We need a micro servo with a long lead to work the rudder or elevator of a foam trainer, about 720 mm span. The customer is a big model-aircraft brand: 200,000 a year, for new planes and spares. They reopen the price every year and go through it part by part, so aim for a factory cost of 2.50 dollars complete.

It's the 2 g class, and with lead and plug it must stay under 4.5 g, because it sits right in the tail. It lies on its flank, glued into a pocket in the foam 17 mm long and 8.4 mm deep, with a channel for the lead at one end. Along the output axis there's 26 mm for everything, horn included, and at the horn the foam is cut away to 16 mm round the output so that it can swing. It has to hold 0.4 kg at 10 mm for a few seconds at 4.2 V, a third of that steadily, and turn 60 degrees in 0.07 s. Travel is 180 degrees for pulses of 500 to 2500 microseconds every 20 ms, with the horn square to the glued flank at neutral. The pushrod is 0.8 mm wire. Owners change the throw and reset the horn at the field with a small screwdriver.

Power is the receiver's 3.7 to 4.2 V rail, through a three-way JST SH plug at 1 mm pitch, good for 1 A. The receiver is 420 mm away, and people will tug on the lead. They fly in dry weather only. We mould and assemble in house and have a toolroom with milling, turning and spark erosion. Outside we have the usual stampers, wire formers, gear cutters, sintering and die-casting shops, board assemblers, and motor and cable suppliers.

The designer's answer:

**Torque and speed from a 4.2 V rail**

1. **Load cases.** 0.4 kg × 9.81 at 10 mm is 3.9 N and 39 mN m, for seconds. The steady load is 13 mN m. 60° in 0.07 s is 143 rpm.

2. **Motor: coreless, 5 × 8 mm.** It gives 0.3 mN m at 0.44 A. Behind about 1.3 ohm of lead and bridge it stalls at 4.2 / (9.5 + 1.3) = 0.39 A, so at 0.265 mN m. A 7 mm motor would have torque to spare, but the first gear's axle stands only 3.85 mm from the motor's. Its 3.5 mm radius would run into that 0.8 mm pin.

3. **Ratio: 274 to 1.** If the train passes 60%, 39 mN m needs at least 245 to 1. With 50,000 rpm at the motor, the speed allows at most 350. 274 gives 0.265 × 274 × 0.6 = 43.6 mN m and 182 rpm.

**A 274:1 train in an 8.4 mm pocket**

4. **Four stages: 42/9, 42/10, 42/10 and 30/9.** Three equal stages would need at least 6.3 to 1 each, for 245 in all. With nine-tooth pinions at module 0.15 their wheels have 57 teeth and are 8.8 mm across, wider than the pocket. The largest wheel here is 6.5 mm over its teeth.

5. **Two axles.** A straight row of gears would take 15.6 mm between motor and output axes, and 21 mm with the motor's and the last wheel's radii. The pocket has 17 mm. So gears 1 and 3 share a steel pin, and gear 2 turns under the output gear on the same axis. Overlapping wheels are 0.25 mm apart.

6. **Moulded gears.** The four gears after the pinion hold about 180 mm³. In steel they would add about 1.1 g, a quarter of the 4.5 g allowed. Cut gears would also work against the price. The pinion is acetal, gear 1 nylon, gear 2 filled PBT, gear 3 filled nylon and the output gear filled PBT, so unlike plastics meet in every mesh.

7. **Teeth that grow toward the output.** The last tooth force at stall is 43.6 / 3.0 = 14.5 N, so the last stage has module 0.2, a 25° pressure angle and a 2.6 mm face. Pinion teeth are long and thick against undercut, and wheel teeth short. I size the last two meshes for 55 mN m, in case the train runs more freely than 60%. The estimate is 56 to 73 MPa at the roots, which calls for glass-filled grades and a test.

**Bearings and position sensing**

8. **Potentiometer on the output.** A magnetic sensor would not wear, but it needs a magnet and a dearer chip. The potentiometer's 0.8 mm hardened shaft also serves as gear 2's axle and the output's lower support. It runs in a bearing of the case, so its own bush carries little of the tooth force. Two ribs in the output gear are crushed 0.04 mm by the shaft's flat, so the wiper follows without play.

9. **Plain bearings.** The output's 3.3 mm journal runs in a ring 1.5 mm long. The gear pin is pressed 3.35 mm into the case and ends in a blind bore of gear 3, whose solid end runs in the cover as a 1.3 mm trunnion. Even if the trunnion took the whole normal tooth force of a 55 mN m stall, 20 N, that is 20 / (1.3 × 0.77) = 20 MPa.

10. **Hard stops.** A lug on the output gear meets the cover 10° beyond each end of travel. That makes 200° in all, within the potentiometer's 220° track. In a 55 mN m stall the stop sees 55 / 2.7 = 20 N on 0.8 mm², or 25 MPa.

**A case with 0.6 mm walls**

11. **Three pieces.** Motor and potentiometer enter from below and the gears from above, with a deck between them. A two-piece case would need that deck as a separate frame, so it saves nothing.

12. **Nylon.** ABS is the usual case plastic, but our presses need 0.9 mm of wall for it. Even a case that filled the 8.4 mm pocket would then have 6.6 mm inside: 0.05 mm beside the 6.5 mm wheels, and no glue line. Nylon at 0.6 mm gives 7.0 mm inside an 8.2 mm case.

13. **Two screws and two pegs.** Screws of 1 × 12 mm stand on one diagonal, pass through cap and body, and reach 2.2 mm into the cover. Pegs on the other diagonal locate the cap.

**Lead, board and horn**

14. **Lead pinched in the case.** The ribbon of three 0.6 mm wires leaves at 30° between a ramp in the cap and a tongue on the body. Their gap is 0.45 mm, so the insulation is squeezed 0.15 mm and takes tugs before the solder does. It needs no separate boot.

15. **Board across the bottom.** It is 14.9 × 6.6 × 0.4 mm and solders straight onto the two motor pins and three potentiometer legs, with no wires between. Its firmware cuts the current to a third after two seconds of stall. That leaves a third of the torque while the full 39 mN m is still asked, so the cut has to move to five seconds, which the model doesn't have yet.

16. **Splined horn.** Twenty teeth let the owner reset it in 18° steps. A press of 0.03 mm holds it while neutral is trimmed, and then a screw secures it. Four 1 mm holes at 6, 8, 10 and 12 mm set the throw, and the arm ends at 14 mm, inside the room cut in the foam.

**Making**

- Cap, body, cover and horn: two-plate moulds. Walls have half a degree of draft.
- Pinion and gears: three-plate moulds with pin gates. Gates in the wheels lie in wells 0.15 mm deep, so their stubs stay below the running faces. Axle bores are held to 0.005 mm and centres to 0.02 mm.
- Gear pin: hard-drawn stainless wire, cut, chamfered and tumbled.
- Board: two layers, parts on one side.
- Bought: motor, potentiometer, screws, and the 480 mm lead with its plug.

**Assembly and service**

1. Press the gear pin into the body and the pinion onto the motor.
2. Push motor and potentiometer in from below and glue them. The pinion passes through the motor's opening in the deck.
3. Solder the board to the five terminals, then the lead to the board.
4. Drop in gears 1, 2 and 3, then the output gear, and grease the teeth.
5. Fit the cover, lay the lead, fit the cap and drive both screws from below.
6. Send a neutral pulse, push on the horn and drive its screw.

Once the servo is out of the foam and its horn is off, two screws open the case to reach the gears. Motor and potentiometer are glued and soldered, so their failure means a new servo.

**Check against the brief**

- Pocket 17 × 8.4 mm: met, 16.7 × 8.2 mm.
- 26 mm along the output: met, 22.9 mm to the top of the horn screw.
- 16 mm for the horn's swing: met, 14 mm.
- 4.5 g: estimated at 2.3 g with plug plus at most 1.5 g of wire, 3.8 g; to be weighed.
- 0.4 kg at 10 mm, 4.2 V: 43.6 against 39 mN m on paper with a cold motor; to be tested, as it rests on the 60%. At 3.7 V it falls to about 38 mN m. Over the few seconds asked it is missed, as hot copper draws less current: 39 mN m allows 10.8 × 43.6 / 39 = 12.1 ohm in all, which the winding reaches when it is 34 K warmer. At 1.4 W in stall, an estimated 0.1 g of copper gets there in one or two seconds. A higher ratio or a stronger motor has to be worked out, and the model has neither. Before release a stall test of five seconds must show that the winding survives and that the horn still gets 39 mN m at the end. It needs the later cut, as the present one ends the full torque after two seconds. Once cut, the current leaves 43.6 / 3 = 14.5 mN m at the horn and untested friction in the train.
- Steady third: 14.5 against 13 mN m; motor heating to be tested.
- 60° in 0.07 s: 0.055 s at running speed, about 0.06 s from rest by estimate; to be tested.
- 180° travel, horn square at neutral: met, with neutral 90° or five spline steps from either end, and the stops 10° beyond. A reset horn can be up to 9° off, which 100 µs of trim takes out.
- Pushrod and throw: the 0.8 mm wire fits the 1 mm holes. Changing the throw at the field is not met yet: a wire with a bent end changes holes with the horn off, so this waits for the groove asked for below.
- Resetting with a screwdriver: not met in the foam as described, and the thread is to be tested. One screw frees the horn, but how often it can be driven into its plastic thread is open. Its head faces the foam with 26 − 22.9 = 3.1 mm between, too little for a screwdriver. Question to the buyer, to be settled before release: can the foam have a groove there for the screwdriver, in line with the output? The model still lacks this groove.
- Supply and plug: met, 0.39 A against 1 A.
- Receiver at 420 mm: met, 480 mm of lead.
- Tugs on the lead: to be tested.
- Dry weather: met, without seals.
- 2.50 dollars at 200,000 a year: not costed. Before release every part, the moulds' cavities and the assembly time have to be priced at that volume. Moulded gears, plain bearings, the potentiometer and direct soldering serve it.

Weak spots: with every play and tolerance open, the first mesh's contact ratio falls to about 1.0, and tooth roots may see about 100 MPa in a 55 mN m stall. Moist glass-filled nylon breaks at little more, so the fatigue of gear 3's teeth has to be worked out before release; if it falls short, they need a wider face or closer plays. The gears also need much finer moulding than the case.

design.py (build123d, millimetres) builds the pieces and their assembly, and ends with product, the parts list, where each made piece names the folder of its shop programs. Its other words: bodies: what moves as one, the first standing still; joins: how the copies of a body hold; joints: a tree, each at 0 in the pose drawn; couples: gears, screws, belts and cables; cables: drawn only; order: each copy with the way it comes from, and how far; show: about six seconds of the product at work; stands: false if it is held, hung or bolted down; mounted: what a wall, door or bench holds; part_of: the larger machine; yearly: how many are made in a year; spec: the ratings, loads, sizes and flows of such a product; drives: what moves each axis; tools: tool points with their payload.

FILE: design.py
"""Sub-micro servo, 2 g class, with a long lead.

Its pieces are drawn upright: X toward the lead end, Z along the output axis. The assembly lies on its flank, as it is glued into the airplane.
"""

import math

from build123d import *


# Case: bottom cap, body and top cover
LENGTH = 16.7
WIDTH = 8.2
CORNER_R = 0.8
CAP_H = 4
BODY_H = 6.5
COVER_H = 4.2  # upper seam to shoulder
TURRET_H = 3.1
TURRET_R = 4
LOBE_R = 3  # about the gear pin
SLOPE_L, SLOPE_DROP = 3.8, 1.2  # the shoulder falls toward the motor end
BASE_EDGE_R = 0.6
TOP_EDGE_R = 0.5
SHOULDER_EDGE_R = 0.2
SEAM = 0.1  # chamfer on each side of a seam
WALL = 0.6
DRAFT = 0.5
INSIDE_R = 0.2  # between walls and floors
LEAD_IN = 0.3  # at the mouths of seats and on spigots
SMALL_LEAD_IN = 0.15  # on both parts where they are too thin for more: axles and their bores, the ends of teeth
EDGE_BREAK = 0.08
PLAY = 0.05  # on the diameter of a seat; centres are held to 0.02 and axles' bores to 0.005, as fine gears need
LEAD_END = WIDTH / 2
MOTOR_END = LEAD_END - LENGTH
MIDDLE = LEAD_END - LENGTH / 2

# Case screws stand on one diagonal, dowel pegs on the other
POST_INSET = 1
POST_R = 1.1
COVER_POST_R = 1  # clears gear 2
POST_Y = WIDTH / 2 - POST_INSET
SCREW_POSTS = [(LEAD_END - POST_INSET, -POST_Y), (MOTOR_END + POST_INSET, POST_Y)]
PEG_POSTS = [(x, -y) for x, y in SCREW_POSTS]
PEG_D, PEG_H, PEG_LEAD_IN = 0.9, 1.2, 0.25
NOTCH_R, NOTCH_H = 1, 0.7  # room for a screw head in the cap's corner
CASE_SCREW_D, CASE_SCREW_L, CASE_SCREW_PITCH = 1, 12, 0.35
CASE_SCREW_THREAD_L = 4
CASE_SCREW_HEAD_D, CASE_SCREW_HEAD_H = 1.7, 0.6
CASE_SCREW_CLEAR = 1.1
PILOT, FILLED_PILOT = 0.8, 0.85  # pilot hole over screw diameter, in plain and in filled plastic
TIP_ROOM = 0.5  # under a screw's tip

# Inside the body
DECK_T = 0.8
DECK_DROP = 0.4  # the deck lies under the upper seam, flush with the motor's face
PIN_BOSS_W, PIN_BOSS_H = 2, 0.15  # gear 1 rests on it
SHAFT_BOSS_R, SHAFT_BOSS_CUT = 1.3, 0.2  # lower bearing of the output; gear 2 rests on it, and it is cut back beside gear 1
RIB = 0.6
SADDLE_H = 3.2  # of the motor's and the potentiometer's saddles and the pin's boss, under the deck
SADDLE_OPEN = 0.55  # share of a seat's diameter that stays open toward the flanks

# Gear train: 42/9 x 42/10 x 42/10 x 30/9 = 274 to 1
FINE_MODULE, OUTPUT_MODULE = 0.15, 0.2
MOTOR_TEETH, PINION_TEETH, WHEEL_TEETH = 9, 10, 42
LAST_PINION_TEETH, OUTPUT_TEETH = 9, 30
# Tooth forms: module, pressure angle, then in modules the pinion's thickness at the pitch circle, its addendum and the wheel's.
# Contact ratios are 1.3 to 1.45, and still about 1 to 1.1 when all plays and the centres' tolerance open a mesh
FINE_FORM = (FINE_MODULE, 20, 1.8, 1.35, 0.7)
OUTPUT_FORM = (OUTPUT_MODULE, 25, 1.85, 1.25, 0.8)
BACKLASH, TIP_CLEARANCE, ROOT_FILLET = 0.1, 0.18, 0.5  # in modules; the axles' plays add to the first two
PIN_X = -FINE_MODULE * (PINION_TEETH + WHEEL_TEETH) / 2
MOTOR_MESH_ROOM = 0.025  # added to the first mesh's centres, as the glued motor has no play to give way with
MOTOR_X = PIN_X - FINE_MODULE * (MOTOR_TEETH + WHEEL_TEETH) / 2 - MOTOR_MESH_ROOM
WHEEL_1_H, WHEEL_2_H, WHEEL_3_H, OUTPUT_WHEEL_H = 0.6, 0.8, 1.1, 2.6
GAP = 0.25  # between wheels that overlap; each gear stands on the end of the pinion below it
FLOAT = 0.1  # endwise, for the whole stack on each axle
SHROUD_R, THRUST_HUB_R, THRUST_HUB_H = 1.3, 0.9, 0.1  # hubs on gear 2's wheel and under the output's; they keep the thin pinion between them short enough to fill
GATE_WELL_D, GATE_WELL_H = 0.7, 0.15  # the gates' stubs lie below the wheels' faces
GATES, GATE_R = 3, 2.15  # in a ring, so that a wheel comes out round
PINION_H, PINION_BORE_H, PINION_BORE_CORNER_R = 1.7, 0.9, 0.1  # its end is closed, and stops on the shaft's tip
PINION_PRESS = 0.005  # only centres it: the flat carries the torque, and a rib in the cover keeps it on
KEEPER_L, KEEPER_X, KEEPER_GAP = 1.2, MOTOR_X - 0.85, 0.15  # that rib ends beside the stub of its gate
PIN_D, POT_SHAFT_D = 0.8, 0.8  # the two axles
GEAR_PLAY = 0.03  # on them, and in the output's lower bearing
PIN_L, PIN_PRESS = 7.5, 0.02  # the pin is pressed into the deck, and ends inside gear 3, which traps it
GEAR_3_BORE_H = 2.5  # blind: a longer sleeve round the pin is too thin to fill, and the solid end backs the teeth
TRUNNION_D = 1.3  # the solid end of gear 3 runs in the cover: 12 N at stall, 12 MPa

# Spigots for the cover: a high one that guides it from the motor end, and a low one under gear 2
HIGH_SPIGOT_H, HIGH_SPIGOT_X = 1.4, MOTOR_X - 1.1  # its floor is the shoulder that the motor stops on
LOW_SPIGOT_H, LOW_SPIGOT_X = 0.45, PIN_X + 2.2
SPIGOT_CORNER_R = 0.4
RIM_LEAD_IN = 0.1  # on the low spigot and inside the cover's rim

# Levels above the base
COLLAR_H = 0.1  # the output gear's thrust collar
ROOF_T, SEAT_FLOOR_T = 0.5, 0.4  # of the turret, and over the trunnion's tip
COVER_Z = CAP_H + BODY_H
DECK_Z = COVER_Z - DECK_DROP
GEAR_1_Z = DECK_Z + PIN_BOSS_H
GEAR_2_Z = GEAR_1_Z + WHEEL_1_H + GAP
GEAR_3_Z = GEAR_2_Z + WHEEL_2_H + GAP
OUTPUT_Z = GEAR_3_Z + WHEEL_3_H + GAP
THRUST_Z = OUTPUT_Z + OUTPUT_WHEEL_H + COLLAR_H + FLOAT
TOP_Z = COVER_Z + COVER_H + TURRET_H
ROOF_Z = TOP_Z - ROOF_T
PIN_Z = GEAR_3_Z + GEAR_3_BORE_H - GAP - PIN_L
HORN_Z = TOP_Z + 0.2

TRAVEL = 180  # for pulses of 500 to 2500 us; the horn lies flat at both ends and stands square to the flank at neutral
OVERTRAVEL = 10  # from there to the hard stop
JOURNAL_D, JOURNAL_PLAY = 3.3, 0.04
BEARING_R = 2.15  # outside of the cover's bearing ring
LUG_ANGLE, LUG_R = 48, (2.25, 3.2)  # the lug fills four tooth gaps that never mesh, and runs round the bearing ring
SPLINE_D, SPLINE_ROOT_D, SPLINE_TEETH, SPLINE_H = 3.2, 2.8, 20, 2.8
SPLINE_PRESS = 0.03  # the horn pushes on by hand, and stays while neutral is trimmed
CORING_R, CORING_H = (1.1, 1.8), 1.4  # groove between hub and rim
SOCKET_H, SOCKET_ROUND_H, SOCKET_PLAY = 2.6, 0.8, 0.01  # for the potentiometer's shaft; round at the mouth, where the shaft bends most
SOCKET_ROOM = 0.3  # over the shaft's tip and shoulder: a push on the horn goes through gear 2 into the deck
FLAT = 0.6  # across the shaft's flat; at neutral the wiper is mid-track
CRUSH, CRUSH_RIB_R, CRUSH_RIB_Y = 0.04, 0.08, 0.18  # two ribs are crushed by the flat, so that the wiper follows without play

# Horn
HUB_D, HUB_H = 6.4, 4
ARM_L, ARM_T = 14, 1.3
ARM_ROOT_W, ARM_TIP_W = 5.4, 3.2
HORN_EDGE_R = 0.25
ROD_HOLE_D, ROD_HOLE_FIRST, ROD_HOLE_PITCH, ROD_HOLES = 1, 6, 2, 4  # for pushrod wire of 0.8 mm
HORN_SCREW_D, HORN_SCREW_L, HORN_SCREW_PITCH = 1.4, 4.5, 0.45
HORN_SCREW_HEAD_D, HORN_SCREW_HEAD_H = 3.3, 1.1
HORN_SCREW_CLEAR = 1.6
HEAD_SEAT_D, HEAD_SEAT_H = 3.6, 0.2
HORN_SCREW_Z = HORN_Z + HUB_H - HEAD_SEAT_H

# Motor
MOTOR_D, MOTOR_L, MOTOR_EDGE_R = 5, 8, 0.3
MOTOR_PLAY = 0.02  # in its saddles, for the glue
MOTOR_SHAFT_D, MOTOR_FLAT, MOTOR_BUSH_PLAY = 0.6, 0.45, 0.01
MOTOR_KEY_D, MOTOR_KEY_H, MOTOR_KEY_X = 0.7, 0.5, -1.7  # a peg of the body enters a hole in its face, and clocks its pins to 1 deg
MOTOR_CAP_D, MOTOR_CAP_H = 4.9, 0.6  # plastic brush cap, which covers the can's end over the board's pads
MOTOR_FOOT_D, MOTOR_FOOT_H = 2.4, 0.25  # the cap's foot, which keeps it off the solder
MOTOR_TERMINALS = [(-1.25, -1.5), (-1.25, 1.5)]
MOTOR_Z = DECK_Z  # front face
PINION_Z = MOTOR_Z + FLOAT

# Potentiometer
POT_D, POT_H = 6, 2.2
POT_ROTOR_D, POT_ROTOR_H = 4.6, 0.6
POT_KEY_D, POT_KEY_H, POT_KEY_X = 0.9, 0.7, 2.1
POT_LEGS = [(-0.55, y) for y in (-1.3, 0, 1.3)]  # plus, wiper, minus
POT_Z = DECK_Z - DECK_T  # top face

# Control board, parts downward
BOARD_T = 0.4
BOARD_L, BOARD_W = 14.9, 6.6
BOARD_CHAMFER = 2.1  # clears the corner posts
BOARD_TOP_Z = MOTOR_Z - MOTOR_L
BOARD_Z = BOARD_TOP_Z - BOARD_T
TERMINAL_D, TERMINAL_HOLE = 0.4, 0.6
TERMINAL_Z = BOARD_Z - 0.35  # tips
LEDGE_X, LEDGE_W, LEDGE_Y, LEDGE_GAP = (-8.5, 0), 0.7, 2.9, 0.15  # ribs in the cap that back up the board
LEAD_PAD_X, LEAD_PAD_L, LEAD_PAD_PITCH = 1.45, 1.3, 0.8

# Lead: a ribbon of three wires, 32 AWG
WIRE_D = 0.6
EXIT_ANGLE = 30  # downward, between the cap's ramp and the body's tongue
EXIT_Z = 0.5  # the wires' centre at the end face
SLOT_W, SLOT_DRAFT = 2, 5  # the tongue is a wedge: it enters with 0.3 to spare on each side, and leads the pegs in
DOVETAIL = 20  # the slot widens inward, so that the lead can't bend the tongue out
PINCH = 0.15  # by which tongue and ramp squeeze the insulation
LEAD_RUN = [
    (8.8, -2.5, 2.8, 120), (13.8, -5.6, 1.6, 125), (19.5, -10.7, 0.4, 145), (24.4, -15.6, 0, 120), (33.3, -22.2, 0, 150),
    (43.9, -27.6, 0, 110), (53.3, -31.3, 0, 115), (59.9, -32.1, 0, 110), (63.8, -30.4, 0, 75), (66, -26.9, 0.3, 35),
    (69.2, -19.1, 1, 40), (71.6, -12, 1.5, 60), (72.8, -2.8, 1, 65), (74.6, 5.6, 0.3, 70), (77.8, 13.6, 0, 75),
    (79.2, 20.2, 0, 90), (78.3, 27, 0, 95), (74.6, 33.8, 0, 90), (68.9, 40, 0, 80), (58.3, 45.5, 0, 80),
    (44.8, 48, 0, 80), (32.6, 47.9, 0, 65), (21.3, 47.3, 0, 70), (8.3, 44.8, 0, 40), (-4.2, 40.5, 0, 40),
    (-17.4, 34.9, 0, 15), (-30.1, 28.5, 0, 40), (-35.6, 22.8, 0, 40), (-41.1, 14.7, 0, 30), (-42.6, 8.7, 0, 25),
    (-42, 3.8, 0, 90), (-41.6, -1.1, 0, 150), (-37, -7.7, 0, 145), (-26.7, -15, 0, 155), (-15.4, -20.5, 0, 170),
    (-4.4, -23.7, 0, 160), (5.3, -24.4, 0, 160), (12.1, -25.8, 0, 95), (17.1, -28.9, 0, 40), (22.4, -35.6, 0, 15),
    (29.6, -45, 0, 50), (36.6, -52.3, 0, 65), (43.9, -56, 0, 90), (53, -57.1, 0, 95), (60.5, -56.2, 0, 150),
    (67.7, -54, 0, 190), (74.6, -51.1, 0, 275), (79.3, -46.4, 0, 285), (82.7, -40.7, 0, 270), (84.8, -34.4, 0, 240),
    (84.8, -27.9, 0, 260), (81.9, -22, 0, 305), (77.3, -16.2, 0, 330), (72.2, -10.7, 0, 320), (68.4, -5.2, 0, 325),
    (66.2, -0.6, 0.3, 340),
]

# Plug: JST SH, SHR-03V-S-B, three ways at 1 mm
PLUG_PITCH = 1
PLUG_W, PLUG_T, PLUG_L = 4, 2.8, 5
EARS_W, EARS_L = 5, 0.8
KEY_W, KEY_T, KEY_L = 0.3, 1, 3  # the rebates that let it in one way only
WAY_W, WAY_T, WAY_L = 0.7, 1.5, 4.5
LANCE_L, LANCE_Z = 0.9, 2.6
BLADE_W, BLADE_T = 0.3, 0.7  # the header's blade
CONTACT_L, CONTACT_T = 3.9, 0.1
CRIMP_Z, CRIMP_L = 1.2, 1
PLUG_AT, PLUG_HEADING = (64.8, 5.7), 36

UP = (Align.CENTER, Align.CENTER, Align.MIN)
DOWN = (Align.CENTER, Align.CENTER, Align.MAX)


def level(z):
    return Plane.XY.offset(z)


def polar(r, degrees):
    return r * math.cos(math.radians(degrees)), r * math.sin(math.radians(degrees))


def case_outline(z):
    with BuildSketch(level(z)) as outline:
        with Locations((MIDDLE, 0)):
            RectangleRounded(LENGTH, WIDTH, CORNER_R)
    return outline.sketch


def room_outline(z, posts, post_r, play=0.0, corner_r=WALL / 2):
    """The inside of the walls, less the corner posts."""
    with BuildSketch(level(z)) as outline:
        with Locations((MIDDLE, 0)):
            Rectangle(LENGTH - 2 * (WALL + play), WIDTH - 2 * (WALL + play))
        with Locations(*posts):
            Circle(post_r + play, mode=Mode.SUBTRACT)
        fillet(outline.vertices(), corner_r)
    return outline.sketch


def notch_outline(z, grow=0.0):
    """The two corners of the cap in which the screw heads lie."""
    with BuildSketch(level(z)) as outline:
        for x, y in SCREW_POSTS:
            with Locations((x - math.copysign(NOTCH_R, y), y + math.copysign(NOTCH_R, y))):
                RectangleRounded(4 * NOTCH_R + 2 * grow, 4 * NOTCH_R + 2 * grow, NOTCH_R + grow)
    return outline.sketch


def sector(z, r, start, end):
    with BuildSketch(level(z)) as wedge:
        with BuildLine():
            ThreePointArc(polar(r, start), polar(r, (start + end) / 2), polar(r, end))
            Polyline(polar(r, end), (0, 0), polar(r, start))
        make_face()
    return wedge.sketch


def gear_outline(z, form, teeth, pinion):
    """Involute teeth with rounded roots. A pinion has a tooth on +X, a wheel has a gap there."""
    module, pressure_angle, thickness, addendum, mate_addendum = form
    if not pinion:
        thickness, addendum, mate_addendum = math.pi - thickness - BACKLASH, mate_addendum, addendum
    first = 0 if pinion else 0.5
    pitch_r = module * teeth / 2
    base_r = pitch_r * math.cos(math.radians(pressure_angle))
    tip_r, root_r = pitch_r + module * addendum, pitch_r - module * (mate_addendum + TIP_CLEARANCE)
    foot_r = max(base_r, root_r + module * ROOT_FILLET)

    def involute(r):
        angle = math.acos(min(base_r / r, 1))
        return math.tan(angle) - angle

    def flank(middle, side):
        radii = [foot_r + (tip_r - foot_r) * part for part in (0, 0.1, 0.3, 0.6, 1)]
        return [polar(r, middle + side * math.degrees(thickness / teeth + involute(pitch_r) - involute(r))) for r in radii]

    step = 360 / teeth
    rising, falling = flank(first * step, -1), flank(first * step, 1)
    with BuildLine() as tooth:
        for points in (rising, falling):
            if pinion:
                ThreePointArc(*points[:3])
                ThreePointArc(*points[2:])
            else:
                ThreePointArc(points[0], points[3], points[4])
        Line(rising[-1], falling[-1])
        ThreePointArc(falling[0], polar(root_r, (first + 0.5) * step), flank((first + 1) * step, -1)[0])
    with BuildSketch(level(z)) as outline:
        make_face([edge.rotate(Axis.Z, k * step) for k in range(teeth) for edge in tooth.edges()])
    return outline.sketch


def pinion_tip_r(form, teeth):
    module, _, _, addendum, _ = form
    return module * (teeth / 2 + addendum)


def spline_outline(z, play=0.0):
    step = 360 / SPLINE_TEETH
    corners = ((SPLINE_D, -0.1), (SPLINE_D, 0.1), (SPLINE_ROOT_D, 0.4), (SPLINE_ROOT_D, 0.6))
    with BuildSketch(level(z)) as outline:
        Polygon(*[polar((d + play) / 2, (k + part) * step) for k in range(SPLINE_TEETH) for d, part in corners], align=None)
    return outline.sketch


def flatted_outline(z, d, across):
    """A round with a flat on +X."""
    with BuildSketch(level(z)) as outline:
        Circle(d / 2)
        with Locations((across, 0)):
            Rectangle(d, d, mode=Mode.SUBTRACT)
    return outline.sketch


def edge_break(r, z, size):
    """Section of the ring that chamfers the top edge of a toothed shaft."""
    with BuildSketch(Plane.XZ) as section:
        Polygon((r - 2 * size, z + size), (r + size, z - 2 * size), (r + size, z + size), align=None)
    return section.sketch


def exit_z(x, side=0):
    """Height of the wires' centre (0), the tongue (1) or the ramp (-1) where the lead leaves the case."""
    slope = math.radians(EXIT_ANGLE)
    return EXIT_Z + (LEAD_END - x) * math.tan(slope) + side * (WIRE_D - PINCH) / 2 / math.cos(slope)


def slot_outline(z, play=0.0):
    """The lead's slot as seen from above: a dovetail."""
    half, flare = (SLOT_W - play) / 2, WALL * math.tan(math.radians(DOVETAIL))
    side = [(LEAD_END + WALL, half - flare), (LEAD_END - 2 * WALL, half + 2 * flare)]
    with BuildSketch(level(z)) as outline:
        Polygon(*side, *[(x, -y) for x, y in reversed(side)], align=None)
    return outline.sketch


def cap_skin():
    with BuildPart() as skin:
        extrude(case_outline(CAP_H), amount=-CAP_H)
        draft(skin.faces().sort_by(Axis.Z)[1:-1], level(CAP_H), -DRAFT)
        fillet(skin.edges().group_by(Axis.Z)[0], BASE_EDGE_R)
        chamfer(skin.edges().group_by(Axis.Z)[-1], SEAM)
        extrude(notch_outline(0), amount=NOTCH_H, mode=Mode.SUBTRACT)
    return skin.part


def make_bottom_cap():
    with BuildPart() as room:
        extrude(room_outline(CAP_H, SCREW_POSTS + PEG_POSTS, POST_R), amount=WALL - CAP_H)
        draft(room.faces().sort_by(Axis.Z)[1:-1], level(CAP_H), -DRAFT)
        fillet(room.edges().group_by(Axis.Z)[0], INSIDE_R)
        # Bosses over the screw heads
        extrude(notch_outline(0, WALL), amount=NOTCH_H + WALL, mode=Mode.SUBTRACT)
        # Ledges for the board
        with BuildSketch():
            with Locations(*[(x, side * WIDTH / 2) for x in LEDGE_X for side in (-1, 1)]):
                Rectangle(LEDGE_W, WIDTH - 2 * LEDGE_Y)
        extrude(amount=BOARD_Z - LEDGE_GAP, mode=Mode.SUBTRACT)
    # Slot for the lead, with a ramp at its foot
    with BuildPart() as slot:
        with BuildSketch(Plane.XZ):
            inner, outer = LEAD_END - WALL - LEAD_IN, LEAD_END + WALL
            Polygon((inner, exit_z(inner, -1)), (outer, exit_z(outer, -1)), (outer, CAP_H + WALL), (inner, CAP_H + WALL), align=None)
        extrude(amount=SLOT_W, both=True)
        extrude(slot_outline(0), amount=CAP_H + WALL, taper=-SLOT_DRAFT, mode=Mode.INTERSECT)
    with BuildPart() as cap:
        add(cap_skin())
        add(room.part, mode=Mode.SUBTRACT)
        add(slot.part, mode=Mode.SUBTRACT)
        # Screw holes, and the pegs' holes, which core their posts
        with Locations(level(CAP_H)):
            with Locations(*SCREW_POSTS):
                Hole(CASE_SCREW_CLEAR / 2, CAP_H)
            with Locations(*PEG_POSTS):
                Cylinder((PEG_D + PLAY) / 2, CAP_H - NOTCH_H, align=DOWN, mode=Mode.SUBTRACT)
                Cone((PEG_D + PLAY) / 2, (PEG_D + PLAY) / 2 + SMALL_LEAD_IN, SMALL_LEAD_IN, align=DOWN, mode=Mode.SUBTRACT)
    return cap.part


def saddle_outline(z, x, d, side):
    """One end of a round seat, with a rib to each wall; the seat is bored through it afterwards."""
    with BuildSketch(level(z)) as outline:
        with Locations((x, 0)):
            Circle(d / 2 + WALL + PLAY)
            with Locations((side * (SADDLE_OPEN * d / 2 - WIDTH / 2), 0)):
                Rectangle(WIDTH, WIDTH, mode=Mode.SUBTRACT)
            with Locations((side * (SADDLE_OPEN * d / 2 + RIB / 2), 0)):
                Rectangle(RIB, WIDTH)
        fillet([corner for corner in outline.vertices() if abs(corner.Y) < WIDTH / 2 - WALL], INSIDE_R)
    return outline.sketch


def spigot(x, side, height, lead_in):
    """The part of the cover's spigot that lies on that side of x."""
    with BuildPart() as rim:
        extrude(room_outline(BODY_H, SCREW_POSTS + PEG_POSTS, COVER_POST_R, PLAY / 2, SPIGOT_CORNER_R), amount=height)
        draft(rim.faces().sort_by(Axis.Z)[1:-1], level(BODY_H), DRAFT)
        chamfer(rim.edges().group_by(Axis.Z)[-1], lead_in)
        split(bisect_by=Plane.YZ.offset(x), keep=Keep.TOP if side > 0 else Keep.BOTTOM)
    return rim.part


def body_skin():
    deck = DECK_Z - CAP_H
    with BuildPart() as skin:
        extrude(case_outline(0), amount=BODY_H, taper=DRAFT)
        chamfer(skin.edges().group_by(Axis.Z)[0] + skin.edges().group_by(Axis.Z)[-1], SEAM)
        add(spigot(HIGH_SPIGOT_X, -1, HIGH_SPIGOT_H, LEAD_IN))
        add(spigot(LOW_SPIGOT_X, 1, LOW_SPIGOT_H, RIM_LEAD_IN))
        # The spigots are hollowed to rims: down to the motor's shoulder, and from there on down to the deck
        extrude(room_outline(deck + WALL, SCREW_POSTS + PEG_POSTS, COVER_POST_R, RIB), amount=HIGH_SPIGOT_H, mode=Mode.SUBTRACT)
        with BuildSketch(level(deck)):
            add(room_outline(0, SCREW_POSTS + PEG_POSTS, COVER_POST_R, RIB))
            split(bisect_by=Plane.YZ.offset(HIGH_SPIGOT_X))
            with Locations(((HIGH_SPIGOT_X + LOW_SPIGOT_X) / 2, 0)):
                Rectangle(LOW_SPIGOT_X - HIGH_SPIGOT_X, WIDTH - 2 * WALL - 2 * PLAY)
        extrude(amount=DECK_DROP + HIGH_SPIGOT_H, mode=Mode.SUBTRACT)
        # The pegs' posts are cored from above
        with Locations(*[(x, y, BODY_H) for x, y in PEG_POSTS]):
            Cylinder(PEG_D / 2, BODY_H - WALL, align=DOWN, mode=Mode.SUBTRACT)
        # Thrust boss for gear 1, and the seat of the gear pin
        with Locations((PIN_X, 0, deck)):
            Cylinder(PIN_BOSS_W / 2, PIN_BOSS_H, align=UP)
        with Locations((PIN_X, 0, GEAR_1_Z - CAP_H)):
            seat_r = (PIN_D - PIN_PRESS) / 2
            Cylinder(seat_r, GEAR_1_Z - PIN_Z, align=DOWN, mode=Mode.SUBTRACT)
            Cone(seat_r, seat_r + SMALL_LEAD_IN, SMALL_LEAD_IN, align=DOWN, mode=Mode.SUBTRACT)
        # Thrust boss for gear 2, and the output's lower bearing
        with BuildSketch(level(deck)):
            Circle(SHAFT_BOSS_R)
            split(bisect_by=Plane.YZ.offset(-SHAFT_BOSS_CUT))
        extrude(amount=GEAR_2_Z - DECK_Z)
        with Locations((0, 0, GEAR_2_Z - CAP_H)):
            Cylinder((POT_SHAFT_D + GEAR_PLAY) / 2, GEAR_2_Z - POT_Z - SMALL_LEAD_IN, align=DOWN, mode=Mode.SUBTRACT)
    return skin.part


def make_body():
    deck, ceiling = DECK_Z - CAP_H, POT_Z - CAP_H
    with BuildPart() as room:
        extrude(room_outline(0, SCREW_POSTS + PEG_POSTS, POST_R), amount=ceiling, taper=DRAFT)
        fillet(room.edges().group_by(Axis.Z)[-1], INSIDE_R)
        # Two saddles hold the motor, a third the potentiometer; ribs tie them to the walls
        for side in (-1, 1):
            extrude(saddle_outline(ceiling, MOTOR_X, MOTOR_D, side), amount=-SADDLE_H, taper=DRAFT, mode=Mode.SUBTRACT)
        extrude(saddle_outline(ceiling, 0, POT_D, -1), amount=-SADDLE_H, taper=DRAFT, mode=Mode.SUBTRACT)
        # Boss of the gear pin, between the saddles
        with Locations((PIN_X, 0, ceiling)):
            Box(PIN_BOSS_W, PIN_BOSS_W, SADDLE_H, align=DOWN, mode=Mode.SUBTRACT)
    with BuildPart() as body:
        add(body_skin())
        add(room.part, mode=Mode.SUBTRACT)
        # Seats of motor and potentiometer, the hole for its key, and the mouth of its shaft's bearing
        seats = ((MOTOR_X, MOTOR_D + MOTOR_PLAY, ceiling - SADDLE_H, deck, LEAD_IN), (0, POT_D + PLAY, ceiling - SADDLE_H, ceiling, LEAD_IN),
                 (POT_KEY_X, POT_KEY_D + PLAY, ceiling, deck, SMALL_LEAD_IN), (0, POT_SHAFT_D + GEAR_PLAY, ceiling, deck, SMALL_LEAD_IN))
        for x, d, mouth, end, lead_in in seats:
            with Locations((x, 0, mouth)):
                Cylinder(d / 2, end - mouth, align=UP, mode=Mode.SUBTRACT)
                Cone(d / 2 + lead_in, d / 2, lead_in, align=UP, mode=Mode.SUBTRACT)
        # The peg that clocks the motor
        with Locations((MOTOR_X + MOTOR_KEY_X, 0, deck)):
            Cylinder(MOTOR_KEY_D / 2, MOTOR_KEY_H, align=DOWN)
        chamfer(body.edges(Select.LAST).group_by(Axis.Z)[0], SMALL_LEAD_IN)
        with Locations(*SCREW_POSTS):
            Cylinder(CASE_SCREW_CLEAR / 2, BODY_H, align=UP, mode=Mode.SUBTRACT)
        # Dowel pegs for the cap
        with Locations(*PEG_POSTS):
            Cylinder(PEG_D / 2, PEG_H, align=DOWN)
        chamfer(body.edges().group_by(Axis.Z)[0], PEG_LEAD_IN)
        # Tongue: closes the cap's slot and pinches the lead on the ramp
        with BuildPart(mode=Mode.PRIVATE) as tongue:
            with BuildSketch(Plane.XZ):
                lean = CAP_H * math.tan(math.radians(DRAFT))
                inner, outer = LEAD_END - WALL, LEAD_END - lean
                Polygon((inner - lean, SEAM), (inner, exit_z(inner, 1) - CAP_H), (outer, exit_z(outer, 1) - CAP_H), (LEAD_END, SEAM), align=None)
            extrude(amount=SLOT_W, both=True)
            extrude(slot_outline(-CAP_H, PLAY), amount=CAP_H + WALL, taper=-SLOT_DRAFT, mode=Mode.INTERSECT)
        add(tongue.part)
    return body.part


def slope_outline(inset=0.0):
    """What is cut off the shoulder over the motor."""
    with BuildSketch(Plane.XZ) as outline:
        top = COVER_H - inset
        Polygon((MOTOR_END - SLOPE_L, top - 2 * SLOPE_DROP), (MOTOR_END + 2 * SLOPE_L, top + SLOPE_DROP), (MOTOR_END - SLOPE_L, top + SLOPE_DROP), align=None)
    return outline.sketch


def turret(foot, top, inset, edge_r):
    """The drum over the output gear, and its lobe over the last pinion."""
    with BuildPart() as drums:
        for x, r in ((0, TURRET_R), (PIN_X, LOBE_R)):
            with BuildPart() as drum:
                with BuildSketch(level(foot)):
                    with Locations(Location((x, 0), 180)):
                        Circle(r - inset)
                extrude(amount=top - foot, taper=DRAFT)
                fillet(drum.edges().group_by(Axis.Z)[-1], edge_r)
    return drums.part


def cover_skin():
    with BuildPart() as skin:
        extrude(case_outline(0), amount=COVER_H, taper=DRAFT)
        extrude(slope_outline(), amount=WIDTH, both=True, mode=Mode.SUBTRACT)
        shoulder, slope = skin.faces().filter_by(lambda face: face.normal_at().Z > 0.5)
        fillet([edge for edge in (*shoulder.edges(), *slope.edges()) if (edge in shoulder.edges()) != (edge in slope.edges())], SHOULDER_EDGE_R)
        chamfer(skin.edges().group_by(Axis.Z)[0], SEAM)
        add(turret(COVER_H - WALL, COVER_H + TURRET_H, 0, TOP_EDGE_R))
    return skin.part


def make_top_cover():
    ceiling, roof, thrust = COVER_H - WALL, ROOF_Z - COVER_Z, THRUST_Z - COVER_Z
    stop = TRAVEL / 2 + OVERTRAVEL + LUG_ANGLE / 2
    with BuildPart() as room:
        extrude(room_outline(0, SCREW_POSTS, COVER_POST_R), amount=ceiling, taper=DRAFT)
        fillet(room.edges().group_by(Axis.Z)[-1], INSIDE_R)
        extrude(slope_outline(WALL + PLAY), amount=WIDTH, both=True, mode=Mode.SUBTRACT)
        add(turret(ceiling - WALL, roof, WALL + PLAY, INSIDE_R))
        # The bearing rings of the output and of gear 3; the block that ties them together stops the lug
        extrude(sector(thrust, TURRET_R - WALL, stop, 360 - stop), amount=roof - thrust, mode=Mode.SUBTRACT)
        for x, r in ((0, BEARING_R), (PIN_X, TRUNNION_D / 2 + WALL)):
            with Locations((x, 0, thrust)):
                Cylinder(r, roof - thrust, align=UP, mode=Mode.SUBTRACT)
        # The rib that keeps the motor's pinion on
        with BuildSketch(level(ceiling)):
            with Locations((KEEPER_X, 0)):
                SlotOverall(KEEPER_L, RIB)
        extrude(amount=PINION_Z + PINION_H + KEEPER_GAP - COVER_Z - ceiling, taper=DRAFT, mode=Mode.SUBTRACT)
    with BuildPart() as cover:
        add(cover_skin())
        add(room.part, mode=Mode.SUBTRACT)
        chamfer(cover.faces().sort_by(Axis.Z)[0].inner_wires()[0].edges(), RIM_LEAD_IN)
        # The two bearings; the floor of the blind one takes the thrust of gears 1 and 3
        for x, d, end in ((0, JOURNAL_D + JOURNAL_PLAY, TOP_Z), (PIN_X, TRUNNION_D + GEAR_PLAY, TOP_Z - SEAT_FLOOR_T)):
            with Locations((x, 0, thrust)):
                Cylinder(d / 2, end - THRUST_Z, align=UP, mode=Mode.SUBTRACT)
                Cone(d / 2 + SMALL_LEAD_IN, d / 2, EDGE_BREAK, align=UP, mode=Mode.SUBTRACT)
        # Pilot holes of the case screws, as deep as shoulder and slope allow
        pilot_r = PILOT * CASE_SCREW_D / 2
        for post, depth in zip(SCREW_POSTS, (ceiling, NOTCH_H + CASE_SCREW_L + TIP_ROOM - COVER_Z)):
            with Locations(post):
                Cylinder(pilot_r, depth, align=UP, mode=Mode.SUBTRACT)
                Cone(pilot_r + EDGE_BREAK, pilot_r, SMALL_LEAD_IN, align=UP, mode=Mode.SUBTRACT)
    return cover.part


def compound_gear(wheel_h, height, pinion_form, pinion_teeth):
    with BuildPart() as gear:
        # The pinion's teeth are chamfered at the end over which the next wheel slides into mesh
        extrude(gear_outline(wheel_h, pinion_form, pinion_teeth, pinion=True), amount=height - wheel_h)
        revolve(edge_break(pinion_tip_r(pinion_form, pinion_teeth), height, SMALL_LEAD_IN), Axis.Z, mode=Mode.SUBTRACT)
        extrude(gear_outline(0, FINE_FORM, WHEEL_TEETH, pinion=False), amount=wheel_h)
        with PolarLocations(GATE_R, GATES):
            Cylinder(GATE_WELL_D / 2, GATE_WELL_H, align=UP, mode=Mode.SUBTRACT)
    return gear.part


def gear_bore(axle_d, depth):
    r = (axle_d + GEAR_PLAY) / 2
    with BuildPart() as bore:
        Cylinder(r, depth, align=UP)
        Cone(r + SMALL_LEAD_IN, r, SMALL_LEAD_IN, align=UP)
    return bore.part


def make_gear_1():
    height = GEAR_3_Z - GEAR_1_Z
    with BuildPart() as gear:
        add(compound_gear(WHEEL_1_H, height, FINE_FORM, PINION_TEETH))
        add(gear_bore(PIN_D, height), mode=Mode.SUBTRACT)
    return gear.part


def make_gear_2():
    height = OUTPUT_Z - THRUST_HUB_H - GEAR_2_Z
    with BuildPart() as gear:
        add(compound_gear(WHEEL_2_H, height, FINE_FORM, PINION_TEETH))
        with Locations((0, 0, WHEEL_2_H)):
            Cylinder(SHROUD_R, THRUST_HUB_H, align=UP)
        add(gear_bore(POT_SHAFT_D, height), mode=Mode.SUBTRACT)
    return gear.part


def make_gear_3():
    shoulder, tip = OUTPUT_Z + OUTPUT_WHEEL_H - GEAR_3_Z, TOP_Z - SEAT_FLOOR_T - FLOAT - GEAR_3_Z
    with BuildPart() as gear:
        add(compound_gear(WHEEL_3_H, shoulder, OUTPUT_FORM, LAST_PINION_TEETH))
        with Locations((0, 0, shoulder)):
            Cylinder(TRUNNION_D / 2, tip - shoulder, align=UP)
        chamfer(gear.edges().group_by(Axis.Z)[-1], SMALL_LEAD_IN)
        add(gear_bore(PIN_D, GEAR_3_BORE_H), mode=Mode.SUBTRACT)
    return gear.part


def make_pinion():
    with BuildPart() as pinion:
        extrude(gear_outline(0, FINE_FORM, MOTOR_TEETH, pinion=True), amount=PINION_H)
        revolve(edge_break(pinion_tip_r(FINE_FORM, MOTOR_TEETH), PINION_H, SMALL_LEAD_IN), Axis.Z, mode=Mode.SUBTRACT)
        # Bore with a flat, which carries the torque
        with BuildSketch() as bore:
            add(flatted_outline(0, MOTOR_SHAFT_D - PINION_PRESS, MOTOR_FLAT - PINION_PRESS))
            fillet(bore.vertices().group_by(Axis.X)[-1], PINION_BORE_CORNER_R)
        extrude(amount=PINION_BORE_H, mode=Mode.SUBTRACT)
        Cone((MOTOR_SHAFT_D + EDGE_BREAK) / 2, MOTOR_FLAT - MOTOR_SHAFT_D / 2 - PLAY, SMALL_LEAD_IN, align=UP, mode=Mode.SUBTRACT)
    return pinion.part


def make_output_gear():
    shoulder, top = HORN_Z - OUTPUT_Z - PLAY, HORN_Z + SPLINE_H - OUTPUT_Z
    socket_r, flat_x = (POT_SHAFT_D + SOCKET_PLAY) / 2, FLAT - POT_SHAFT_D / 2
    with BuildPart() as gear:
        with Locations((0, 0, OUTPUT_WHEEL_H)):
            Cylinder(JOURNAL_D / 2, shoulder - OUTPUT_WHEEL_H, align=UP)
            chamfer(gear.edges().group_by(Axis.Z)[-1], SMALL_LEAD_IN)
            Cylinder(BEARING_R, COLLAR_H, align=UP)
        extrude(spline_outline(OUTPUT_WHEEL_H), amount=top - OUTPUT_WHEEL_H)
        revolve(edge_break(SPLINE_D / 2, top, LEAD_IN), Axis.Z, mode=Mode.SUBTRACT)
        extrude(gear_outline(0, OUTPUT_FORM, OUTPUT_TEETH, pinion=False), amount=OUTPUT_WHEEL_H)
        # Stop lug
        with BuildSketch():
            add(sector(0, LUG_R[1], (TRAVEL - LUG_ANGLE) / 2, (TRAVEL + LUG_ANGLE) / 2))
            Circle(LUG_R[0], mode=Mode.SUBTRACT)
        extrude(amount=ROOF_Z - FLOAT - PLAY - OUTPUT_Z)
        # Coring, and round it the well in which the gate lies
        with BuildSketch(Plane.XZ) as groove:
            with Locations((sum(CORING_R) / 2, 0)):
                Trapezoid(CORING_R[1] - CORING_R[0], CORING_H, 90 - 2 * DRAFT, align=(Align.CENTER, Align.MIN))
            fillet(groove.vertices().group_by(Axis.Y)[-1], INSIDE_R)
            with Locations((GATE_R + GATE_WELL_D / 2, 0)):
                Rectangle(GATE_WELL_D + INSIDE_R, GATE_WELL_H, align=(Align.MAX, Align.MIN))
        revolve(axis=Axis.Z, mode=Mode.SUBTRACT)
        # Thrust hub, and in it the socket for the potentiometer's shaft: round, then with a flat and its two crush ribs
        with Locations((0, 0, -THRUST_HUB_H)):
            Cylinder(THRUST_HUB_R, THRUST_HUB_H, align=UP)
            Cylinder(socket_r, THRUST_HUB_H + SOCKET_ROUND_H, align=UP, mode=Mode.SUBTRACT)
            Cone(socket_r + SMALL_LEAD_IN, socket_r, SMALL_LEAD_IN, align=UP, mode=Mode.SUBTRACT)
        with BuildSketch(level(SOCKET_ROUND_H)):
            add(flatted_outline(0, 2 * socket_r, FLAT + 2 * SOCKET_PLAY))
            with Locations(*[(flat_x - CRUSH + CRUSH_RIB_R, side * CRUSH_RIB_Y) for side in (-1, 1)]):
                Circle(CRUSH_RIB_R, mode=Mode.SUBTRACT)
        extrude(amount=SOCKET_H - SOCKET_ROUND_H, mode=Mode.SUBTRACT)
        with Locations((0, 0, SOCKET_ROUND_H)):
            Cone(socket_r - PLAY, flat_x - CRUSH, LEAD_IN, align=UP, mode=Mode.SUBTRACT)
        # Pilot hole of the horn screw
        with Locations((0, 0, top)):
            pilot_r = FILLED_PILOT * HORN_SCREW_D / 2
            Cylinder(pilot_r, OUTPUT_Z + top - (HORN_SCREW_Z - HORN_SCREW_L - TIP_ROOM), align=DOWN, mode=Mode.SUBTRACT)
            Cone(pilot_r, pilot_r + SMALL_LEAD_IN, LEAD_IN, align=DOWN, mode=Mode.SUBTRACT)
    return gear.part


def make_horn():
    underside = HUB_H - ARM_T
    with BuildPart() as horn:
        with BuildSketch(level(underside)):
            Circle(HUB_D / 2)
            with BuildLine():
                tip = ARM_L - ARM_TIP_W / 2
                Polyline((tip, ARM_TIP_W / 2), (0, ARM_ROOT_W / 2), (0, -ARM_ROOT_W / 2), (tip, -ARM_TIP_W / 2))
                ThreePointArc((tip, -ARM_TIP_W / 2), (ARM_L, 0), (tip, ARM_TIP_W / 2))
            make_face()
        extrude(amount=ARM_T)
        fillet(horn.edges().group_by(Axis.Z)[-1], HORN_EDGE_R)
        with BuildSketch(level(underside)):
            Circle(HUB_D / 2)
        extrude(amount=-underside, taper=DRAFT)
        # Spline socket, screw hole and the head's seat
        extrude(spline_outline(0, -SPLINE_PRESS), amount=SPLINE_H, mode=Mode.SUBTRACT)
        Cone(SPLINE_D / 2 + SMALL_LEAD_IN, SPLINE_ROOT_D / 2 - SMALL_LEAD_IN, LEAD_IN + SMALL_LEAD_IN, align=UP, mode=Mode.SUBTRACT)
        with Locations((0, 0, HUB_H)):
            CounterBoreHole(HORN_SCREW_CLEAR / 2, HEAD_SEAT_D / 2, HEAD_SEAT_H)
            with Locations(*[(ROD_HOLE_FIRST + k * ROD_HOLE_PITCH, 0) for k in range(ROD_HOLES)]):
                Hole(ROD_HOLE_D / 2)
    return horn.part


def make_gear_pin():
    with BuildPart() as pin:
        Cylinder(PIN_D / 2, PIN_L, align=UP)
        chamfer(pin.edges().filter_by(GeomType.CIRCLE), SMALL_LEAD_IN)
    return pin.part


def board_corners():
    left, right, side = MIDDLE - BOARD_L / 2, MIDDLE + BOARD_L / 2, BOARD_W / 2
    half = [(right, side - BOARD_CHAMFER), (right - BOARD_CHAMFER, side), (left + BOARD_CHAMFER, side), (left, side - BOARD_CHAMFER)]
    return half + [(x, -y) for x, y in reversed(half)]


def make_control_board():
    with BuildPart() as board:
        with BuildSketch():
            Polygon(*board_corners(), align=None)
            with Locations(*[(MOTOR_X + x, y) for x, y in MOTOR_TERMINALS], *POT_LEGS):
                Circle(TERMINAL_HOLE / 2, mode=Mode.SUBTRACT)
        extrude(amount=BOARD_T)
    return board.part


def make_motor_can():
    # Can, brush cap and pins are drawn as one solid
    with BuildPart() as can:
        Cylinder(MOTOR_D / 2, MOTOR_L - MOTOR_CAP_H - MOTOR_FOOT_H, align=DOWN)
        fillet(can.edges().group_by(Axis.Z)[-1], MOTOR_EDGE_R)
        with Locations((0, 0, MOTOR_FOOT_H - MOTOR_L)):
            Cylinder(MOTOR_CAP_D / 2, MOTOR_CAP_H, align=UP)
            Cylinder(MOTOR_FOOT_D / 2, MOTOR_FOOT_H, align=DOWN)
            with Locations(*MOTOR_TERMINALS):
                Cylinder(TERMINAL_D / 2, MOTOR_Z - MOTOR_L + MOTOR_FOOT_H - TERMINAL_Z, align=DOWN)
        chamfer(can.edges().group_by(Axis.Z)[0], SMALL_LEAD_IN)
        Hole((MOTOR_SHAFT_D + MOTOR_BUSH_PLAY) / 2, MOTOR_L - MOTOR_FOOT_H)
        with Locations((MOTOR_KEY_X, 0)):
            Hole((MOTOR_KEY_D + PLAY) / 2, MOTOR_KEY_H + FLOAT)
    return can.part


def make_motor_shaft():
    with BuildPart() as shaft:
        with Locations((0, 0, MOTOR_FOOT_H - MOTOR_L)):
            Cylinder(MOTOR_SHAFT_D / 2, MOTOR_L - MOTOR_FOOT_H + PINION_Z - MOTOR_Z, align=UP)
        extrude(flatted_outline(PINION_Z - MOTOR_Z, MOTOR_SHAFT_D, MOTOR_FLAT), amount=PINION_BORE_H)
        chamfer(shaft.edges().group_by(Axis.Z)[-1], EDGE_BREAK)
    return shaft.part


def make_potentiometer_body():
    # Housing, key and legs are drawn as one solid
    with BuildPart() as pot:
        Cylinder(POT_D / 2, POT_H, align=DOWN)
        chamfer(pot.edges().filter_by(GeomType.CIRCLE), SMALL_LEAD_IN)
        with Locations((POT_KEY_X, 0)):
            Cylinder(POT_KEY_D / 2, POT_KEY_H, align=UP)
        with Locations(*[(x, y, -POT_H) for x, y in POT_LEGS]):
            Cylinder(TERMINAL_D / 2, POT_Z - POT_H - TERMINAL_Z, align=DOWN)
        chamfer(pot.edges().group_by(Axis.Z)[0] + pot.edges().group_by(Axis.Z)[-1], SMALL_LEAD_IN)
        # The rotor floats on its wiper's spring, and its shaft runs in the case's bearings
        with Locations((0, 0, -POT_H / 2)):
            Cylinder((POT_ROTOR_D + 4 * PLAY) / 2, POT_ROTOR_H + 2 * FLOAT, mode=Mode.SUBTRACT)
            Cylinder((POT_SHAFT_D + PLAY) / 2, POT_H, align=UP, mode=Mode.SUBTRACT)
    return pot.part


def make_potentiometer_shaft():
    shoulder, tip = (OUTPUT_Z + depth - SOCKET_ROOM - POT_Z for depth in (SOCKET_ROUND_H, SOCKET_H))
    with BuildPart() as shaft:
        with Locations((0, 0, -POT_H / 2)):
            Cylinder(POT_ROTOR_D / 2, POT_ROTOR_H)
            Cylinder(POT_SHAFT_D / 2, shoulder + POT_H / 2, align=UP)
        extrude(flatted_outline(shoulder, POT_SHAFT_D, FLAT), amount=tip - shoulder)
        chamfer(shaft.edges().group_by(Axis.Z)[-1], SMALL_LEAD_IN)
    return shaft.part


def pan_screw(d, length, head_d, head_h):
    """Pan head with a cross recess; the origin is under the head."""
    with BuildPart() as screw:
        with BuildSketch(Plane.XZ):
            with BuildLine():
                Polyline((0, head_h), (0, -length), (0.3 * d, -length), (d / 2, 0.4 * d - length), (d / 2, 0), (head_d / 2, 0), (head_d / 2, head_h / 2))
                ThreePointArc((head_d / 2, head_h / 2), (0.4 * head_d, 0.8 * head_h), (head_d / 5, head_h))
                Line((head_d / 5, head_h), (0, head_h))
            make_face()
        revolve(axis=Axis.Z)
        for plane in (Plane.XZ, Plane.YZ):
            with BuildSketch(plane):
                Polygon((-0.3 * head_d, head_h), (-head_d / 10, head_h / 5), (head_d / 10, head_h / 5), (0.3 * head_d, head_h), align=None)
            extrude(amount=head_d / 16, both=True, mode=Mode.SUBTRACT)
    return screw.part


def make_case_screw():
    return pan_screw(CASE_SCREW_D, CASE_SCREW_L, CASE_SCREW_HEAD_D, CASE_SCREW_HEAD_H)


def make_horn_screw():
    return pan_screw(HORN_SCREW_D, HORN_SCREW_L, HORN_SCREW_HEAD_D, HORN_SCREW_HEAD_H)


def make_plug_housing():
    """The wires enter at z = 0, the header at z = PLUG_L."""
    with BuildPart() as plug:
        Box(PLUG_W, PLUG_T, PLUG_L, align=UP)
        chamfer(plug.edges().group_by(Axis.Z)[-1], SMALL_LEAD_IN)
        Box(EARS_W, PLUG_T, EARS_L, align=UP)
        with Locations((0, PLUG_T / 2, PLUG_L)):
            with GridLocations(PLUG_W, 0, 2, 1):
                Box(2 * KEY_W, 2 * KEY_T, KEY_L, align=DOWN, mode=Mode.SUBTRACT)
        # Three ways, each with a window for the contact's lance
        with GridLocations(PLUG_PITCH, 0, 3, 1):
            Box(WAY_W, WAY_T, WAY_L, align=UP, mode=Mode.SUBTRACT)
            Box(BLADE_W, BLADE_T, PLUG_L, align=UP, mode=Mode.SUBTRACT)
            with Locations((0, PLUG_T / 2, LANCE_Z)):
                Box(WAY_W, PLUG_T, LANCE_L, align=UP, mode=Mode.SUBTRACT)
    return plug.part


def make_contact():
    # The folded socket and its crimp are drawn as boxes
    with BuildPart() as contact:
        with Locations((0, 0, WAY_L - CONTACT_L)):
            Box(WAY_W, WAY_T, CONTACT_L, align=UP)
            Box(WAY_W - 2 * CONTACT_T, WAY_T - 2 * CONTACT_T, CONTACT_L, align=UP, mode=Mode.SUBTRACT)
        # Crimp barrel and lance
        with Locations((0, 0, CRIMP_Z)):
            Box(WAY_W, WAY_T, CRIMP_L, align=UP)
        with BuildSketch(Plane.YZ):
            Polygon((WAY_T / 2, LANCE_Z), (WAY_T / 2 + 3 * CONTACT_T, LANCE_Z), (WAY_T / 2, LANCE_Z + LANCE_L), align=None)
        extrude(amount=BLADE_W / 2, both=True)
    return contact.part


SERVO = Location((0, 0, WIDTH / 2), (-90, 0, 0))
PLUG = Location((*PLUG_AT, PLUG_T / 2), (0, 0, PLUG_HEADING)) * Rot(-90, 0, 0)


def at(x, y, z):
    """Where a point of the upright servo lies in the assembly."""
    return [round(v, 3) for v in (SERVO * Pos(x, y, z)).position]


def wire(way):
    """From its pad on the board to its contact in the plug; way is -1 for brown, 0 for red, 1 for yellow."""
    out = Vector(*polar(1, -EXIT_ANGLE))
    points = [(Vector(at(LEAD_PAD_X, way * LEAD_PAD_PITCH, BOARD_Z - WIRE_D / 2)), Vector(1, 0, 0))]
    points += [(Vector(at(x, way * WIRE_D, exit_z(x))), out) for x in (LEAD_END - WALL, LEAD_END + WALL)]
    spine = [Vector(x, y, gap + WIRE_D / 2 + PLAY + abs(polar(WIRE_D, twist)[1])) for x, y, gap, twist in LEAD_RUN]
    spine = [Vector(at(LEAD_END, 0, EXIT_Z)), *spine, PLUG.position]
    for before, here, after, (*_, twist) in zip(spine, spine[1:], spine[2:], LEAD_RUN):
        heading = ((here - before).normalized() + (after - here).normalized()).normalized()
        left, down = polar(way * WIRE_D, twist)
        points.append((here + Vector(-heading.Y * left, heading.X * left, -down), heading))
    points += [((PLUG * Pos(-way * PLUG_PITCH, 0, z)).position, PLUG.z_axis.direction) for z in (0, CRIMP_Z)]
    return [["case", [round(v, 3) for v in place], [round(v, 3) for v in heading]] for place, heading in points]

if __name__ == "__main__":
    case_screw, contact = make_case_screw(), make_contact()
    assembly = Compound(children=[
        SERVO * Location((0, 0, CAP_H)) * make_body(),  # Body-1
        SERVO * make_bottom_cap(),  # Bottom cap-1
        SERVO * Location((0, 0, COVER_Z)) * make_top_cover(),  # Top cover-1
        *[SERVO * Location((x, y, NOTCH_H), (180, 0, 0)) * case_screw for x, y in SCREW_POSTS],  # Case screw
        SERVO * Location((PIN_X, 0, PIN_Z)) * make_gear_pin(),  # Gear pin-1
        SERVO * Location((MOTOR_X, 0, MOTOR_Z)) * make_motor_can(),  # Motor can-1
        SERVO * Location((MOTOR_X, 0, MOTOR_Z)) * make_motor_shaft(),  # Motor shaft-1
        SERVO * Location((MOTOR_X, 0, PINION_Z)) * make_pinion(),  # Pinion-1
        SERVO * Location((PIN_X, 0, GEAR_1_Z)) * make_gear_1(),  # Gear 1-1
        SERVO * Location((0, 0, GEAR_2_Z)) * make_gear_2(),  # Gear 2-1
        SERVO * Location((PIN_X, 0, GEAR_3_Z)) * make_gear_3(),  # Gear 3-1
        SERVO * Location((0, 0, OUTPUT_Z)) * make_output_gear(),  # Output gear-1
        SERVO * Location((0, 0, POT_Z)) * make_potentiometer_body(),  # Potentiometer body-1
        SERVO * Location((0, 0, POT_Z)) * make_potentiometer_shaft(),  # Potentiometer shaft-1
        SERVO * Location((0, 0, BOARD_TOP_Z), (180, 0, 0)) * make_control_board(),  # Control board-1
        SERVO * Location((0, 0, HORN_Z)) * make_horn(),  # Horn-1
        SERVO * Location((0, 0, HORN_SCREW_Z)) * make_horn_screw(),  # Horn screw-1
        PLUG * make_plug_housing(),  # Plug housing-1
        *[PLUG * Pos(way * PLUG_PITCH, 0, 0) * contact for way in (-1, 0, 1)],  # Contact
    ])

MOTOR = "coreless motor 5 x 8, D shaft 0.6, locating hole, 4.2 V, 9.5 ohm, 52000 rpm, 0.3 mN m and 0.44 A at stall, plastic end cap with solder pins"
POTENTIOMETER = "servo potentiometer 6 mm, 5k linear, carbon track, 220 deg, hardened steel D shaft 0.8"
LEAD = "servo lead 3 x 32 AWG, 480 mm, with crimped JST SH plug SHR-03V-S-B, 1 A"
ABOVE, BELOW = [0, 1, 0], [0, -1, 0]  # the horn's side and the cap's side
ROD_HOLE = at(ROD_HOLE_FIRST + 2 * ROD_HOLE_PITCH, 0, HORN_Z + HUB_H - ARM_T / 2)

product = {
    "name": "Sub-micro servo, 2 g, with long lead",
    "yearly": 200000,
    "pieces": {
        # The case is nylon, as ABS fills no wall under 0.9 mm
        "Body": {"folder": "body", "material": "PA6", "finish": "black plastic"},
        "Bottom cap": {"folder": "bottom_cap", "material": "PA6", "finish": "black plastic"},
        "Top cover": {"folder": "top_cover", "material": "PA6", "finish": "black plastic"},
        # Unlike plastics take turns along the train, and run greased
        "Pinion": {"folder": "pinion", "material": "acetal (POM)", "finish": "white plastic"},
        "Gear 1": {"folder": "gear_1", "material": "PA6", "finish": "white plastic"},
        # The last two meshes are sized for 55 mN m, the stall of a freely running train: 6 and 18 N on a tooth, 56 to 73 MPa at its root, about 100 with all plays open.
        "Gear 2": {"folder": "gear_2", "material": "PBT-GF30", "finish": "white plastic"},
        "Gear 3": {"folder": "gear_3", "material": "PA6-GF30", "finish": "white plastic"},
        "Output gear": {"folder": "output_gear", "material": "PBT-GF30", "finish": "white plastic"},
        "Horn": {"folder": "horn", "material": "PA6", "finish": "white plastic"},
        "Gear pin": {"folder": "gear_pin", "material": "stainless spring steel 301", "finish": "stainless steel"},
        "Control board": {"folder": "control_board", "material": "FR4", "finish": "green"},
        "Motor can": {"bought": MOTOR, "material": "steel, nickel plated", "finish": "nickel", "grams": 0.6},
        "Motor shaft": {"bought": MOTOR, "material": "stainless steel", "finish": "steel", "grams": 0.02},
        "Potentiometer body": {"bought": POTENTIOMETER, "material": "PBT-GF30", "finish": "dark grey plastic", "grams": 0.11},
        "Potentiometer shaft": {"bought": POTENTIOMETER, "material": "stainless steel 420", "finish": "steel", "grams": 0.05},
        "Case screw": {"bought": "thread-forming screw for plastics 1 x 12, pan head, cross recess", "material": "steel, nickel plated", "finish": "nickel", "grams": 0.07,
                       "threads": [{"male": True, "d": CASE_SCREW_D, "pitch": -CASE_SCREW_PITCH, "from": [0, 0, CASE_SCREW_THREAD_L - CASE_SCREW_L], "to": [0, 0, -CASE_SCREW_L]}]},
        "Horn screw": {"bought": "thread-forming screw for plastics 1.4 x 4.5, truss head, cross recess", "material": "steel, blackened", "finish": "blackened steel", "grams": 0.1,
                       "threads": [{"male": True, "d": HORN_SCREW_D, "pitch": -HORN_SCREW_PITCH, "from": [0, 0, 0], "to": [0, 0, -HORN_SCREW_L]}]},
        "Plug housing": {"bought": LEAD, "material": "PA6", "finish": "white plastic", "grams": 0.04},
        "Contact": {"bought": LEAD, "material": "phosphor bronze", "finish": "tin", "grams": 0.012},
    },
    "bodies": {
        "case": ["Body-1"],
        "output": ["Output gear-1", "Potentiometer shaft-1", "Horn-1", "Horn screw-1"],
        "gear 3": ["Gear 3-1"],
        "gear 2": ["Gear 2-1"],
        "gear 1": ["Gear 1-1"],
        "rotor": ["Motor shaft-1", "Pinion-1"],
    },
    "joins": [
        ["Motor can-1", "Body-1", "glue"],
        ["Potentiometer body-1", "Body-1", "glue"],
        ["Control board-1", "Motor can-1", "solder"],
        ["Control board-1", "Potentiometer body-1", "solder"],
        ["Pinion-1", "Motor shaft-1", "press"],
        ["Gear pin-1", "Body-1", "press"],
        ["Horn-1", "Output gear-1", "press"],
    ],
    "joints": [
        {"name": "output", "type": "hinge", "on": "case", "moves": "output", "at": at(0, 0, TOP_Z), "axis": BELOW, "range": [0, TRAVEL]},
        {"name": "gear 3", "type": "hinge", "on": "case", "moves": "gear 3", "at": at(PIN_X, 0, GEAR_3_Z), "axis": BELOW},
        {"name": "gear 2", "type": "hinge", "on": "case", "moves": "gear 2", "at": at(0, 0, GEAR_2_Z), "axis": BELOW},
        {"name": "gear 1", "type": "hinge", "on": "case", "moves": "gear 1", "at": at(PIN_X, 0, GEAR_1_Z), "axis": BELOW},
        {"name": "rotor", "type": "hinge", "on": "case", "moves": "rotor", "at": at(MOTOR_X, 0, MOTOR_Z), "axis": BELOW},
    ],
    "couples": [
        {"follows": "gear 3", "drive": "output", "ratio": -OUTPUT_TEETH / LAST_PINION_TEETH, "between": ["Gear 3-1", "Output gear-1"]},
        {"follows": "gear 2", "drive": "gear 3", "ratio": -WHEEL_TEETH / PINION_TEETH, "between": ["Gear 2-1", "Gear 3-1"]},
        {"follows": "gear 1", "drive": "gear 2", "ratio": -WHEEL_TEETH / PINION_TEETH, "between": ["Gear 1-1", "Gear 2-1"]},
        {"follows": "rotor", "drive": "gear 1", "ratio": -WHEEL_TEETH / MOTOR_TEETH, "between": ["Pinion-1", "Gear 1-1"]},
    ],
    # Behind 1.3 ohm of lead and bridge the motor stalls at 0.39 A and 0.265 mN m; x 274 x 0.6 = 43 mN m, a third of it for good.
    # 50000 rpm with the gears' drag / 274 = 60 deg in 0.055 s, and 0.06 s from rest
    "drives": [{"joint": "output", "by": ["Motor can-1", "Motor shaft-1"], "rated": 0.014, "peak": 0.043, "speed": 1090, "brake": False}],
    "tools": [{"on": "Horn-1", "at": ROD_HOLE, "payload_kg": 0.4}],
    # Supply: one rail from the receiver, 3.7 to 4.2 V (the board bears 5.5 V), 0.39 A at stall, on the red wire and back on the brown; plug and wires bear 1 A.
    # Command: pulses of 500 to 2500 us every 20 ms on the yellow wire, through R1 to the controller U1.
    # Motor: four-transistor bridge Q1 to Q4 (1 A), driven by U1; its two pins are soldered into the board at M1.
    # Encoder: the potentiometer's three legs are soldered into the board at RV1, its wiper goes to U1's converter.
    # There is no brake, fan or stop button: without pulses U1 cuts the drive, and the bridge shorts the motor.
    # U1 is bought with its program, which also cuts the current to a third after two seconds of stall.
    # The ribbon's three joined wires are drawn as round cables side by side
    "cables": [{"d": WIRE_D, "finish": finish, "through": wire(way)} for way, finish in ((-1, "#3a1a10 plastic"), (0, "#c01810 plastic"), (1, "#f0b020 plastic"))],
    "order": [
        {"put": ["Body-1"]},
        {"put": ["Gear pin-1"], "from": ABOVE, "travel": 10},
        {"group": "motor", "steps": [{"put": ["Motor can-1", "Motor shaft-1"]}, {"put": ["Pinion-1"], "from": ABOVE, "travel": 5}]},
        {"put": ["@motor"], "from": BELOW, "travel": 15},
        {"put": ["Potentiometer body-1", "Potentiometer shaft-1"], "from": BELOW, "travel": 20},
        {"put": ["Control board-1"], "from": BELOW, "travel": 5},
        {"put": ["Gear 1-1"], "from": ABOVE, "travel": 10},
        {"put": ["Gear 2-1"], "from": ABOVE, "travel": 10},
        {"put": ["Gear 3-1"], "from": ABOVE, "travel": 10},
        {"put": ["Output gear-1"], "from": ABOVE, "travel": 10},
        {"put": ["Top cover-1"], "from": ABOVE, "travel": 15},
        {"put": ["Bottom cap-1"], "from": BELOW, "travel": 10},
        {"put": ["Case screw-1", "Case screw-2"], "from": BELOW, "travel": 15},
        {"put": ["Horn-1"], "from": ABOVE, "travel": 5},
        {"put": ["Horn screw-1"], "from": ABOVE, "travel": 10},
        {"put": ["Plug housing-1", "Contact-1", "Contact-2", "Contact-3"], "from": [1, 0, 0], "travel": 10},
    ],
    "show": [
        {"move": {"output": TRAVEL / 2}, "seconds": 1.2},
        {"move": {"output": TRAVEL * 3 / 4}, "seconds": 0.6},
        {"move": {"output": TRAVEL / 4}, "seconds": 1},
        {"move": {"output": TRAVEL}, "seconds": 1.5},
        {"move": {"output": 0}, "seconds": 2},
    ],
    # Glued onto the airframe by its flank
    "stands": False,
    "mounted": ["Body-1"],
    "part_of": "radio-controlled airplane",
    "spec": {
        "grams": 2.3,  # 2.2 g bare, and the plug; the lead's wires add about 1.5 g
        "volts": 4.2,
        "watts": 1.6,
        "loads": [{"on": "Horn-1", "newtons": 3.9, "way": [0, 0, -1], "at": ROD_HOLE}, {"joint": "output", "newton_metres": 0.039}],
    },
}
